We need a throwaway reagent reservoir for labs filling plates with 8- and 12-channel pipettes. It stands on the bench, takes 25 mL of buffer, medium or stain, lets every tip draw at once, and goes in the bin after one use. We expect to sell 2,000,000 a year. I'd like it to cost us no more than 6 cents before bagging, and weigh under 8 g empty because customers complain about plastic waste.

Tips sit 9 mm apart, so a row of 12 spans 99 mm. Their collars are up to 7.4 mm across, and with the shortest tips the pipette's body is 30 mm above the tip ends. No more than 0.5 mL should be left with the liquid down to 1.5 mm deep. Users need to see the level in 5 mL steps, with 25 mL right to 5%, and a full one should have at least 3 mm in hand before it pours. Leftovers go back into a 50 mL tube with a 27 mm mouth, from either hand. Bench space is 170 x 65 mm.

People will lean a finger on the edge (5 N), press tips on the bottom (2 N) and pick it up full with a 5 N pinch wherever their fingers land. It sees 0 to 60 °C, water, buffers, dilute bleach and a quick wipe of 70% ethanol; some packs get gamma sterilised. They ship in stacks of 50 that must fit 450 mm of carton height, and the top one has to lift off alone with a gloved hand, even after someone has pressed on the stack with 30 N.

## Design

**What half a millilitre does to the floor**

The last half millilitre shapes the trough more than the first 25 mL does. Twelve tips span 99 mm, so the floor has to be straight for a little more than that. Over about 105 mm of floor, 0.5 mL at 1.5 mm deep allows a pool section of only 4.8 mm².

A half-round trough holding 25 mL at this length needs a radius of about 12 mm. At 1.5 mm deep its pool has a section of 11.8 mm² and leaves 1.2 mL. A flat floor is worse. I choose a V that ends in a narrow round channel of 1.65 mm inside radius. At 1.5 mm deep the section is 3.8 mm², and 3.8 x 105 gives 0.40 mL. The round bottom also keeps a flat tip end from sealing on the floor, because the tip bears at two points and liquid can still get under it.

The V's long walls lean 31° from vertical and the end walls 15°. Ends at 45° would pour out more easily, but over the 25.1 mm depth they would add 37 mm of length and take the piece to 187 mm, over the 170 mm limit. At 15° the straight floor comes out at 104.2 mm, which leaves 2.6 mm beyond the centre of each end tip. The mouth is about 119 mm long inside, against 106.4 mm over twelve collars. The rim stands 25.1 mm above the floor, so the pipette's body stays about 5 mm clear of it with the shortest tips.

**Standing a V on the bench**

A V does not stand by itself. One answer is a thin liner in a separate base, but that means two pieces to make, nest and pack at 6 cents. The other is an injection moulding with feet. The trough surface alone is about 7,500 mm², so at a 1 mm wall it weighs 7.9 g before it has anything to stand on. A thinner moulding is possible, but it asks for a fast high-pressure press and a costlier tool.

I choose one skin formed from sheet. The trough hangs from a rim, and a skirt runs from the rim down to a flat flange on the bench. The flange is about 2,250 mm², the skirt 8,700, the rim 1,250 and the trough 7,500, so roughly 20,000 mm² in all. At a mean wall of 0.35 mm and 1.05 g/cm³ that is just over 7 g; I carry 7.2 g. The surface is about 2.4 times the trimmed blank, so the sheet starts at 0.85 mm.

The flange measures 150 x 55 mm with 9 mm corners, and the two corners on the side of the level lines are cut back at 45° for pouring. It is about 8 mm wide at the ends, where a finger can hold the piece down during filling. The rim lies about 9 mm inside the flange's long edges, so a finger pressing down on it cannot tip the piece. The channel's underside hangs 0.5 mm above the bench. The piece therefore stands on its flange and does not rock on the channel, and tips pressed on the floor push it down 0.5 mm at most before the bench stops it.

**Polystyrene, and what forming asks**

Mass and gamma settle the material. PETG forms well, but at 1.27 g/cm³ the same skin weighs 8.7 g. Polypropylene is lighter, but it is less stiff, harder to form evenly, and gamma embrittles it unless it is stabilised. High-impact polystyrene takes the listed liquids, the temperature and the dose, and it trims without cracking. White shows a coloured liquid well.

At two million a year I use roll-fed vacuum forming over a raised aluminium tool, with a plug that carries hot sheet into the trough before it chills on the rim. A die ring cuts the flange in place, so there is no second trimming station to pay for. The process wants taper, rounded edges and no undercut. The skirt leans 6°, the trough's upper walls 12° and the channel's sides 15°. The trough is 25.1 mm deep under a 29 mm mouth, so it is never deeper than it is wide.

**Stiffness from 0.35 mm**

A flat skirt this thin would buckle easily under a finger. I sink a panel 1.3 mm into each wall, which leaves a column at every corner, and stand four arched ribs in each long panel. The ribs are about 14 mm wide at the foot, 23 mm apart, and flush with the skirt's face. For bending up and down the wall, the 1.3 mm corrugation makes the section over 30 times as stiff as flat sheet. It does much less for a wall pinched at mid-length, which has to span between the columns.

**A stack that comes apart**

If the taper alone set the spacing, shells would sink into each other until the skirts touched, at 0.35 / sin 6° = 3.35 mm, and they would wedge. They need a stop. An undercut lug would hold too, but the skin would have to snap off the tool over it at every cycle.

I use four low ledges at the skirt's foot and turn every second shell end for end. One pair wraps the corners of one long side. The other pair stands inboard on the opposite side, with its outer ends 56.5 mm from the middle. After the turn, each ledge lies under plain flange and not under the hollow of another ledge.

The ledges are 7 mm high, so the pitch with the skin is 7.35 mm. The skirts then stay 7.35 x sin 6° - 0.35 = 0.4 mm apart, and the 7 mm gap between flanges gives a gloved fingertip an edge to lift. The carton allows a pitch of up to 8.6 mm. The inboard pair stands out 3.8 mm and the corner pair 2.6 mm. Rounded edges and draft take about 1.6 mm of that, so flat bears on flat over about 2 mm inboard and 1 mm along each wall at the corners. The flange's cut corners come to lie on the corner ledges of the shell below, so the cut leaves 1.7 mm of flat outside the skirt's foot.

**Pouring and reading**

A spout at one end would suit one hand and one position. I scoop out all four corners along their diagonals, where the valley between a long wall and an end wall already leads the liquid. Each lip lies about 2.5 mm under the rim, so the liquid leaves there first. The scoop is about 7 mm wide at the rim before its edges are blended, which gathers the stream well within a 27 mm tube mouth. Its floor rises 12° toward the lip, so what is left in the spout runs back when the piece is levelled.

The level lines are formed into one long wall at every 5 mL, alternately 10 and 6 mm long. They are round flutes 0.25 mm deep, and every side still falls at more than 30°, so they drain. The 25 mL line is at 19.3 mm. The section below it is about 223 mm² and the mean length 112.4 mm, which gives 25.0 mL.

**From roll to box**

Nothing is bought but sheet, and nothing is joined. The order is form, cut from the web, blow off dust with ionised air, inspect for pinholes and thin places, nest with every second shell turned, count and bag, irradiate the sterile packs, and box.

**Check against the brief**

- Cost, 6 cents: not costed. The single skin, thin sheet, cutting in place and lack of assembly serve it. Sheet with its web waste, machine time and tooling have to be priced at two million a year before release.
- Mass under 8 g: met, 7.2 g.
- Bench space 170 x 65 mm: met, 150 x 55 mm.
- Twelve tips, collars and pipette body: met, with 104.2 mm of straight floor and the rim 25.1 mm above it.
- Residue of 0.5 mL at 1.5 mm deep: met, 0.40 mL. Whether every tip still draws at that depth is to be tested.
- 25 mL within 5%: the volume is met as drawn, 25.0 mL at the middle of the line. Reading it that closely isn't shown: 5% is only 0.47 mm of level, and the flute with its lips is about 1.8 mm tall. The line must become finer or get one clear edge to fill to. A wall 0.1 mm thinner all over adds about 2%, so first shells need weighing with water.
- Level in 5 mL steps: a line is drawn for each, but whether flutes 0.25 mm deep show in a white wall is to be tested. The lines carry no numerals and the user has to count.
- At least 3 mm before it pours: met, about 4 mm. That is only some 4° of tilt toward a corner, so a full one must be carried level.
- Pouring into a tube from either hand: missed for large leftovers. A full corner of the flange reaches about 12 mm beyond the lip and gets out of the stream's way only past some 27° of tilt. The two cut corners, one for each hand, reach 6 mm and are out of the way at about 15°. I estimate that up to 7 mL then pours clear, while a full one starts to pour at 4° and can wet the flange. The user has to choose a cut corner, because the other two are still full. For leftovers under 7 mL, a clean break of the stream is to be tested. The skirt's foot still stands out beyond the lip, so I ask the buyer how large a leftover has to pour clear.
- 5 N on the rim: it cannot tip. Sinking and buckling are to be tested.
- 2 N on the floor: met, the bench stops it after 0.5 mm.
- 5 N pinch anywhere: missed. Across the corner columns I estimate 1 mm of closing. In the middle of the long walls I estimate 3.7 mm and a stress near yield, so that place is good for about 3 N. Both are to be tested. A step running lengthwise from column to column must stiffen each long wall; its depth has to be worked out for 5 N, and it may widen the foot. It also kinks the ribs, so the press on the rim is to be tested with the step in place.
- Liquids, 0 to 60 °C and gamma: met by the choice of polystyrene, which softens only near 90 °C and stands far more than the usual 25 to 50 kGy. Steam at 121 °C distorts it, and ketones, aromatics and chlorinated solvents attack it.
- Fifty in 450 mm: met, 49 x 7.35 + 26 = 386 mm.
- Lifting off alone after a 30 N press: to be tested. I estimate the foot spreads 0.7 mm at the mean wall, and the spread grows with the inverse cube of the wall. The thinnest average I accept in a skirt is 0.28 mm, which gives 0.7 x (0.35 / 0.28)³ = 1.4 mm. With 0.4 mm of side play that takes 1.8 mm. A land of 1 mm would let such a shell slip; the inboard ledges give about 2.1 mm. The corner ledges give only about 1 mm along the long walls, and even a mean wall takes 0.7 + 0.4 = 1.1 mm, so there a shell depends on the flange under its end walls, where the land is also about 1 mm. Along the long walls the corner ledges must therefore stand out more than 1.8 + 1.6 = 3.4 mm. The test must watch those corners. The test must include shells with thin places at the foot. A shell put back the same way round sits about 1 mm lower and can wedge if pressed; it shows, because its cut corners lie straight above those of the shell below.

Forming may thin the wall to about 0.2 mm in places, which is why the pinhole inspection stays in the line.

The model that follows doesn't have the stepped walls, the wider corner ledges or the clearer 25 mL line yet. They change the forming tool, so its release waits for them.

design.py (build123d, millimetres) builds the pieces and their assembly, and ends with product, the parts list, where each made piece names the folder of its shop programs. Its other words: order: each copy with the way it comes from, and how far; yearly: how many are made in a year; spec: the ratings, loads, sizes and flows of such a product; fills: oil, gas, sand, potting or vacuum in a vessel, not drawn.

FILE: design.py
"""Disposable 25 mL reagent reservoir: one skin of white polystyrene, thermoformed over a raised tool."""
from math import atan, degrees, radians, sin, tan

from build123d import *


# Sizes are those of the underside, which lies on the tool; the wall stands on top of them.
# The wall is drawn even; forming thins it to 0.2 in places
wall = 0.35  # mean wall after forming
height = 25.6
edge_r, blend_r = 0.8, 1.5
over = 3  # how far cutters run past a face

flange_length, flange_width, flange_r = 150, 55, 9
flange_cut = 13.5  # taken off both far corners at 45°, out of the way of a stream from the spout
plinth = 2  # the tool's cutting punch under the flange
skirt_length, skirt_width, skirt_r, skirt_draft = 133, 42.5, 4, 6

# A sunk panel in each wall leaves four corner columns; arched ribs stand in the long panels.
side_panel, end_panel, panel_depth, panel_flare, flank = 97, 9, 1.3, 4, 50
rib_count, rib_pitch, rib_height, rib_r, rib_flare = 4, 23, 22, 6.5, 2.5

# Stacking shoulders, staggered: in a stack every second shell is turned end for end, so that each ledge meets
# plain flange, flat on flat over a land of about 2 inboard and 1 at the corners, while the walls are still 0.4 apart.
shoulder_size, shoulder_height, shoulder_r, shoulder_root_r = 10.5, 7, 2.5, 1
shoulder_draft, shoulder_flank = 1, 12
shoulder_proud = 2.6  # the near pair wraps its corners, with a land of about 1 along each wall
far_shoulder_end, far_shoulder_proud = 56.5, 3.8  # the far pair stands inboard of the corners

# Trough: steep upper walls, a slight step, then a V.
mouth_length, mouth_width, upper_slope, end_slope = 120, 29, 12, 15
step_top, step_foot, step_width = 21.5, 20.3, 25
groove_floor, groove_top, groove_r, groove_slope = 0.5, 3, 2, 15  # channel for 12 tips at pitch 9

# Spouts: a round-bottomed V along each corner's diagonal, rising to its lip.
spout_lip, spout_rise, spout_slope, spout_r = (63, 17.5, 23.2), 12, 38, 3
spout_reach, spout_depth = 14, 8

# Graduations in the far wall, without their numbers: mL, height of the level, length of the line.
marks = [(5, 8.7, 10), (10, 12.3, 6), (15, 15, 10), (20, 17.3, 6), (25, 19.3, 10)]
mark_x, mark_depth, mark_r = 36, 0.25, 1.2  # round-bottomed flutes with lips of the same radius


def slope(angle):
    return tan(radians(angle))


def apex(r, angle):
    """How far the point of a V lies beyond its rounded bottom."""
    return r / sin(radians(angle)) - r


groove_half = (groove_top - groove_floor + apex(groove_r, groove_slope)) * slope(groove_slope)
vee_slope = degrees(atan((step_width / 2 - groove_half) / (step_foot - groove_top)))


def both_sides(points):
    """One side of an outline, and its mirror image."""
    return points + [(-u, v) for u, v in reversed(points) if u]


def round_vee(r, angle, depth):
    """A V that opens upward from its rounded bottom at the origin."""
    with BuildSketch() as vee:
        Polygon(*both_sides([(0, -apex(r, angle)), ((depth + apex(r, angle)) * slope(angle), depth)]), align=None)
        fillet(vee.vertices().sort_by(Axis.Y)[0], r)
    return vee.sketch


def creases(part, low, high):
    """The edges between two heights at which faces meet at an angle."""
    normals = {}
    for face in part.faces():
        for edge in face.edges().filter_by(lambda e: low + 0.01 < (e @ 0.5).Z < high - 0.01):
            normals.setdefault(edge, []).append(face.normal_at(edge @ 0.5))
    return [edge for edge, pair in normals.items() if pair[0].get_angle(pair[-1]) > 1]


def panel_floor(turn, across):
    """The plane of a sunk panel: origin at the middle of its foot, y up the wall, z outward."""
    return Plane(Rot(Z=turn) * Pos(Y=-across / 2) * Rot(X=90 - skirt_draft)).offset(-panel_depth)


def panel(floor, width):
    with BuildPart() as pocket:
        with BuildSketch(floor):
            Polygon(*both_sides([(width / 2 + v * slope(panel_flare), v) for v in (-over, height + over)]), align=None)
        extrude(amount=over)
        sides = pocket.faces().sort_by(Axis(floor.origin, floor.x_dir))
        draft([sides[0], sides[-1]], floor, -flank)
    return pocket.part


def shoulders(end, proud, end_draft):
    """A pair of ledges on the far wall, whose outer ends lie at x = end and -end."""
    with BuildPart() as lugs:
        with Locations((end, skirt_width / 2 + proud)):
            Box(shoulder_size, shoulder_size, shoulder_height, align=(Align.MAX, Align.MAX, Align.MIN))
        for axis, side, angle in ((Axis.X, 0, shoulder_flank), (Axis.X, -1, end_draft), (Axis.Y, -1, shoulder_draft), (Axis.Y, 0, shoulder_flank)):
            draft(lugs.faces().sort_by(axis)[side], Plane.XY, angle)
        fillet(creases(lugs, 0, shoulder_height), shoulder_r)
        fillet(lugs.edges().group_by(Axis.Z)[-1], edge_r)
        mirror(about=Plane.YZ)
    return lugs.part


def trough():
    with BuildPart() as room:
        with BuildSketch(Plane.YZ) as section:
            lower = [(0, groove_floor - apex(groove_r, groove_slope)), (groove_half, groove_top), (step_width / 2, step_foot)]
            upper = [(mouth_width / 2 + (z - height) * slope(upper_slope), z) for z in (step_top, height + over)]
            Polygon(*both_sides(lower + upper), align=None)
            fillet(section.vertices().sort_by(Axis.Y)[0], groove_r)
            fillet(section.vertices().filter_by_position(Axis.Y, groove_top, height), blend_r)
        extrude(amount=mouth_length / 2, both=True)
        draft(room.faces().filter_by(Axis.X), Plane.XY.offset(height), -end_slope)
        fillet(creases(room, 0, height), blend_r)
    return room.part


def spouts():
    with BuildPart() as scoops:
        with BuildSketch(Plane(Pos(spout_lip) * Rot(Z=135) * Rot(X=90 - spout_rise))):
            add(round_vee(spout_r, spout_slope, spout_depth))
        extrude(amount=spout_reach, both=True)
        mirror(about=Plane.YZ)
        mirror(about=Plane.XZ)
    return scoops.part


def mark_place(level):
    """On the V's far wall, under the place where the skin meets that level: y up the wall, z out of it."""
    z = level - wall * sin(radians(vee_slope))
    return Pos(mark_x, groove_half + (z - groove_top) * slope(vee_slope), z) * Rot(X=90 - vee_slope)


def graduation(level, length):
    """The path of a ball cutter: a shallow flute, every side of which falls toward the groove."""
    with BuildPart() as flute:
        with BuildSketch():
            SlotOverall(length + mark_r, 2 * mark_r)
            split(bisect_by=Plane.XZ)
        revolve(axis=Axis.X)
    return mark_place(level) * Pos(Z=mark_r - mark_depth) * flute.part


def former():
    """The shape under the skin, on a plinth of the flange's outline."""
    with BuildPart() as form:
        # Skirt, with its panels, ribs and shoulders
        with BuildSketch():
            Rectangle(skirt_length, skirt_width)
        extrude(amount=height, taper=skirt_draft)
        fillet(creases(form, 0, height), skirt_r)
        for turn in (0, 180):
            add(panel(panel_floor(turn + 90, skirt_length), end_panel), mode=Mode.SUBTRACT)
            add(panel(panel_floor(turn, skirt_width), side_panel), mode=Mode.SUBTRACT)
            with BuildSketch(panel_floor(turn, skirt_width)):
                with Locations((0, rib_height)), GridLocations(rib_pitch, 0, rib_count, 1):
                    add(round_vee(rib_r, rib_flare, rib_height + over), rotation=180)
            extrude(amount=panel_depth, taper=flank)
        split(bisect_by=Plane.XY)
        fillet(creases(form, 0, height), blend_r)
        add(shoulders(skirt_length / 2 + shoulder_proud, shoulder_proud, shoulder_draft), rotation=(0, 0, 180))
        add(shoulders(far_shoulder_end, far_shoulder_proud, shoulder_flank))
        fillet(creases(form, 0, height), shoulder_root_r)

        # Trough and spouts; the spouts' sides blend into the rim, then the rim is rounded
        add([spouts(), trough()], mode=Mode.SUBTRACT)
        rim_lines = form.faces().group_by(Axis.Z)[-1].edges().filter_by(GeomType.LINE)
        fillet([e for e in rim_lines if e.length > blend_r and min(abs((e % 0).X), abs((e % 0).Y)) > 0.1], spout_r)
        fillet(creases(form, 0, height + over), edge_r)

        # Flange and graduations
        with BuildSketch() as outline:
            half_length, half_width = flange_length / 2, flange_width / 2
            cut = [(half_length, half_width - flange_cut), (half_length - flange_cut, half_width)]
            Polygon(*both_sides([(half_length, -half_width)] + cut), align=None)
            fillet(outline.vertices(), flange_r)
        extrude(amount=-plinth)
        flange = form.faces().filter_by(Axis.Z).sort_by(Axis.Z)[1]
        fillet(flange.inner_wires()[0].edges(), edge_r)
        add([graduation(level, length) for _, level, length in marks], mode=Mode.SUBTRACT)
        fillet(creases(form, groove_top, step_foot), mark_r)
    return form.part


def make_shell():
    underside = Shell(former().faces().filter_by(lambda f: f.center().Z > -wall))
    with BuildPart() as shell:
        add(Solid.thicken(underside, wall))
    return shell.part


if __name__ == "__main__":
    assembly = Compound(children=[
        Location() * make_shell(),  # Shell-1
    ])

grams, millilitres = 7.2, marks[-1][0]  # the empty shell, and what it holds
empty, full = round(grams * 0.00981, 2), round((grams + millilitres) * 0.00981, 2)  # weight in N
# It is held across the corner columns, which the end wall props: 5 N closes them by 1. Filled, it is carried by both ends.
grip_x, grip_z = 57, 15
pinch = [grip_x, -(skirt_width / 2 + wall - grip_z * slope(skirt_draft)), grip_z]
mid_wall = [0, pinch[1] + panel_depth, grip_z]  # the weakest place, which takes only a light hand
rim, floor = [0, -mouth_width / 2 - edge_r, height + wall], [0, 0, groove_floor + wall]
dip = height - groove_floor

product = {
    "name": "Disposable reagent reservoir, 25 mL",
    "yearly": 2000000,
    "pieces": {"Shell": {"folder": "shell", "material": "HIPS", "finish": "white plastic"}},  # virgin medical grade
    "order": [{"put": ["Shell-1"]}],
    "fills": [{"in": "Shell-1", "of": "water", "litres": millilitres / 1000}],  # a reagent in water
    "spec": {
        "size": [flange_length, flange_width, height + wall],
        "grams": grams + millilitres,  # filled
        "mates": [],
        "wetted": ["Shell-1"],
        "meets": ["water", "ethanol", "bleach"],
        "range_c": [0, 60],
        "loads": [
            {"on": "Shell-1", "newtons": 5, "way": [0, 0, -1], "at": rim},  # a finger on the rim
            {"on": "Shell-1", "newtons": 2, "way": [0, 0, -1], "at": floor},  # tips on the groove's floor
            {"on": "Shell-1", "newtons": 5, "way": [0, 1, 0], "at": pinch},  # a finger or a soft jaw on a column
            {"on": "Shell-1", "newtons": 3, "way": [0, 1, 0], "at": mid_wall},  # a finger between the middle ribs
        ],
        "acts": [
            {"act": "lift off the stack", "mate": "reservoir below, turned end for end", "from": 0, "to": 30, "grip": "Shell-1", "at": pinch, "hold": "the stack's flanges",
             "by": ["weight"], "curve": [[0, 0], [0.1, empty], [30, empty]], "source": "worked"},
            {"act": "set down", "mate": "bench", "from": 30, "to": 0, "grip": "Shell-1", "at": pinch,
             "by": ["weight"], "curve": [[30, -empty], [0.1, -empty], [0, 0]], "source": "worked"},
            {"act": "steady the flange while filling", "mate": "serological pipette", "from": 0, "to": 0.1, "grip": "Shell-1",
             "at": [(flange_length + skirt_length) / 4, 0, wall], "by": ["the bench under the flange"], "curve": [[0, 0], [0.1, 1]], "source": "estimated"},
            {"act": "dip tips to the groove", "mate": "tip 200", "from": 0, "to": dip + 0.05, "at": floor, "hold": "Shell-1",
             "by": ["the groove's floor"], "curve": [[0, 0], [dip, 0], [dip + 0.05, 2]], "source": "worked"},
            {"act": "lift", "mate": "bench", "from": 0, "to": 50, "grip": "Shell-1", "at": pinch,
             "by": ["weight of shell and liquid"], "curve": [[0, 0], [0.5, full], [50, full]], "source": "worked"},
            # Degrees of tilt toward a corner, against the weight still held; with no joint to turn on
            {"act": "pour off over a spout", "mate": "tube 50", "from": 0, "to": 70, "grip": "Shell-1", "at": pinch,
             "by": ["weight of shell and liquid"], "curve": [[0, full], [4, full], [10, 0.2], [20, 0.11], [45, empty], [70, empty]], "source": "worked"},
        ],
    },
}
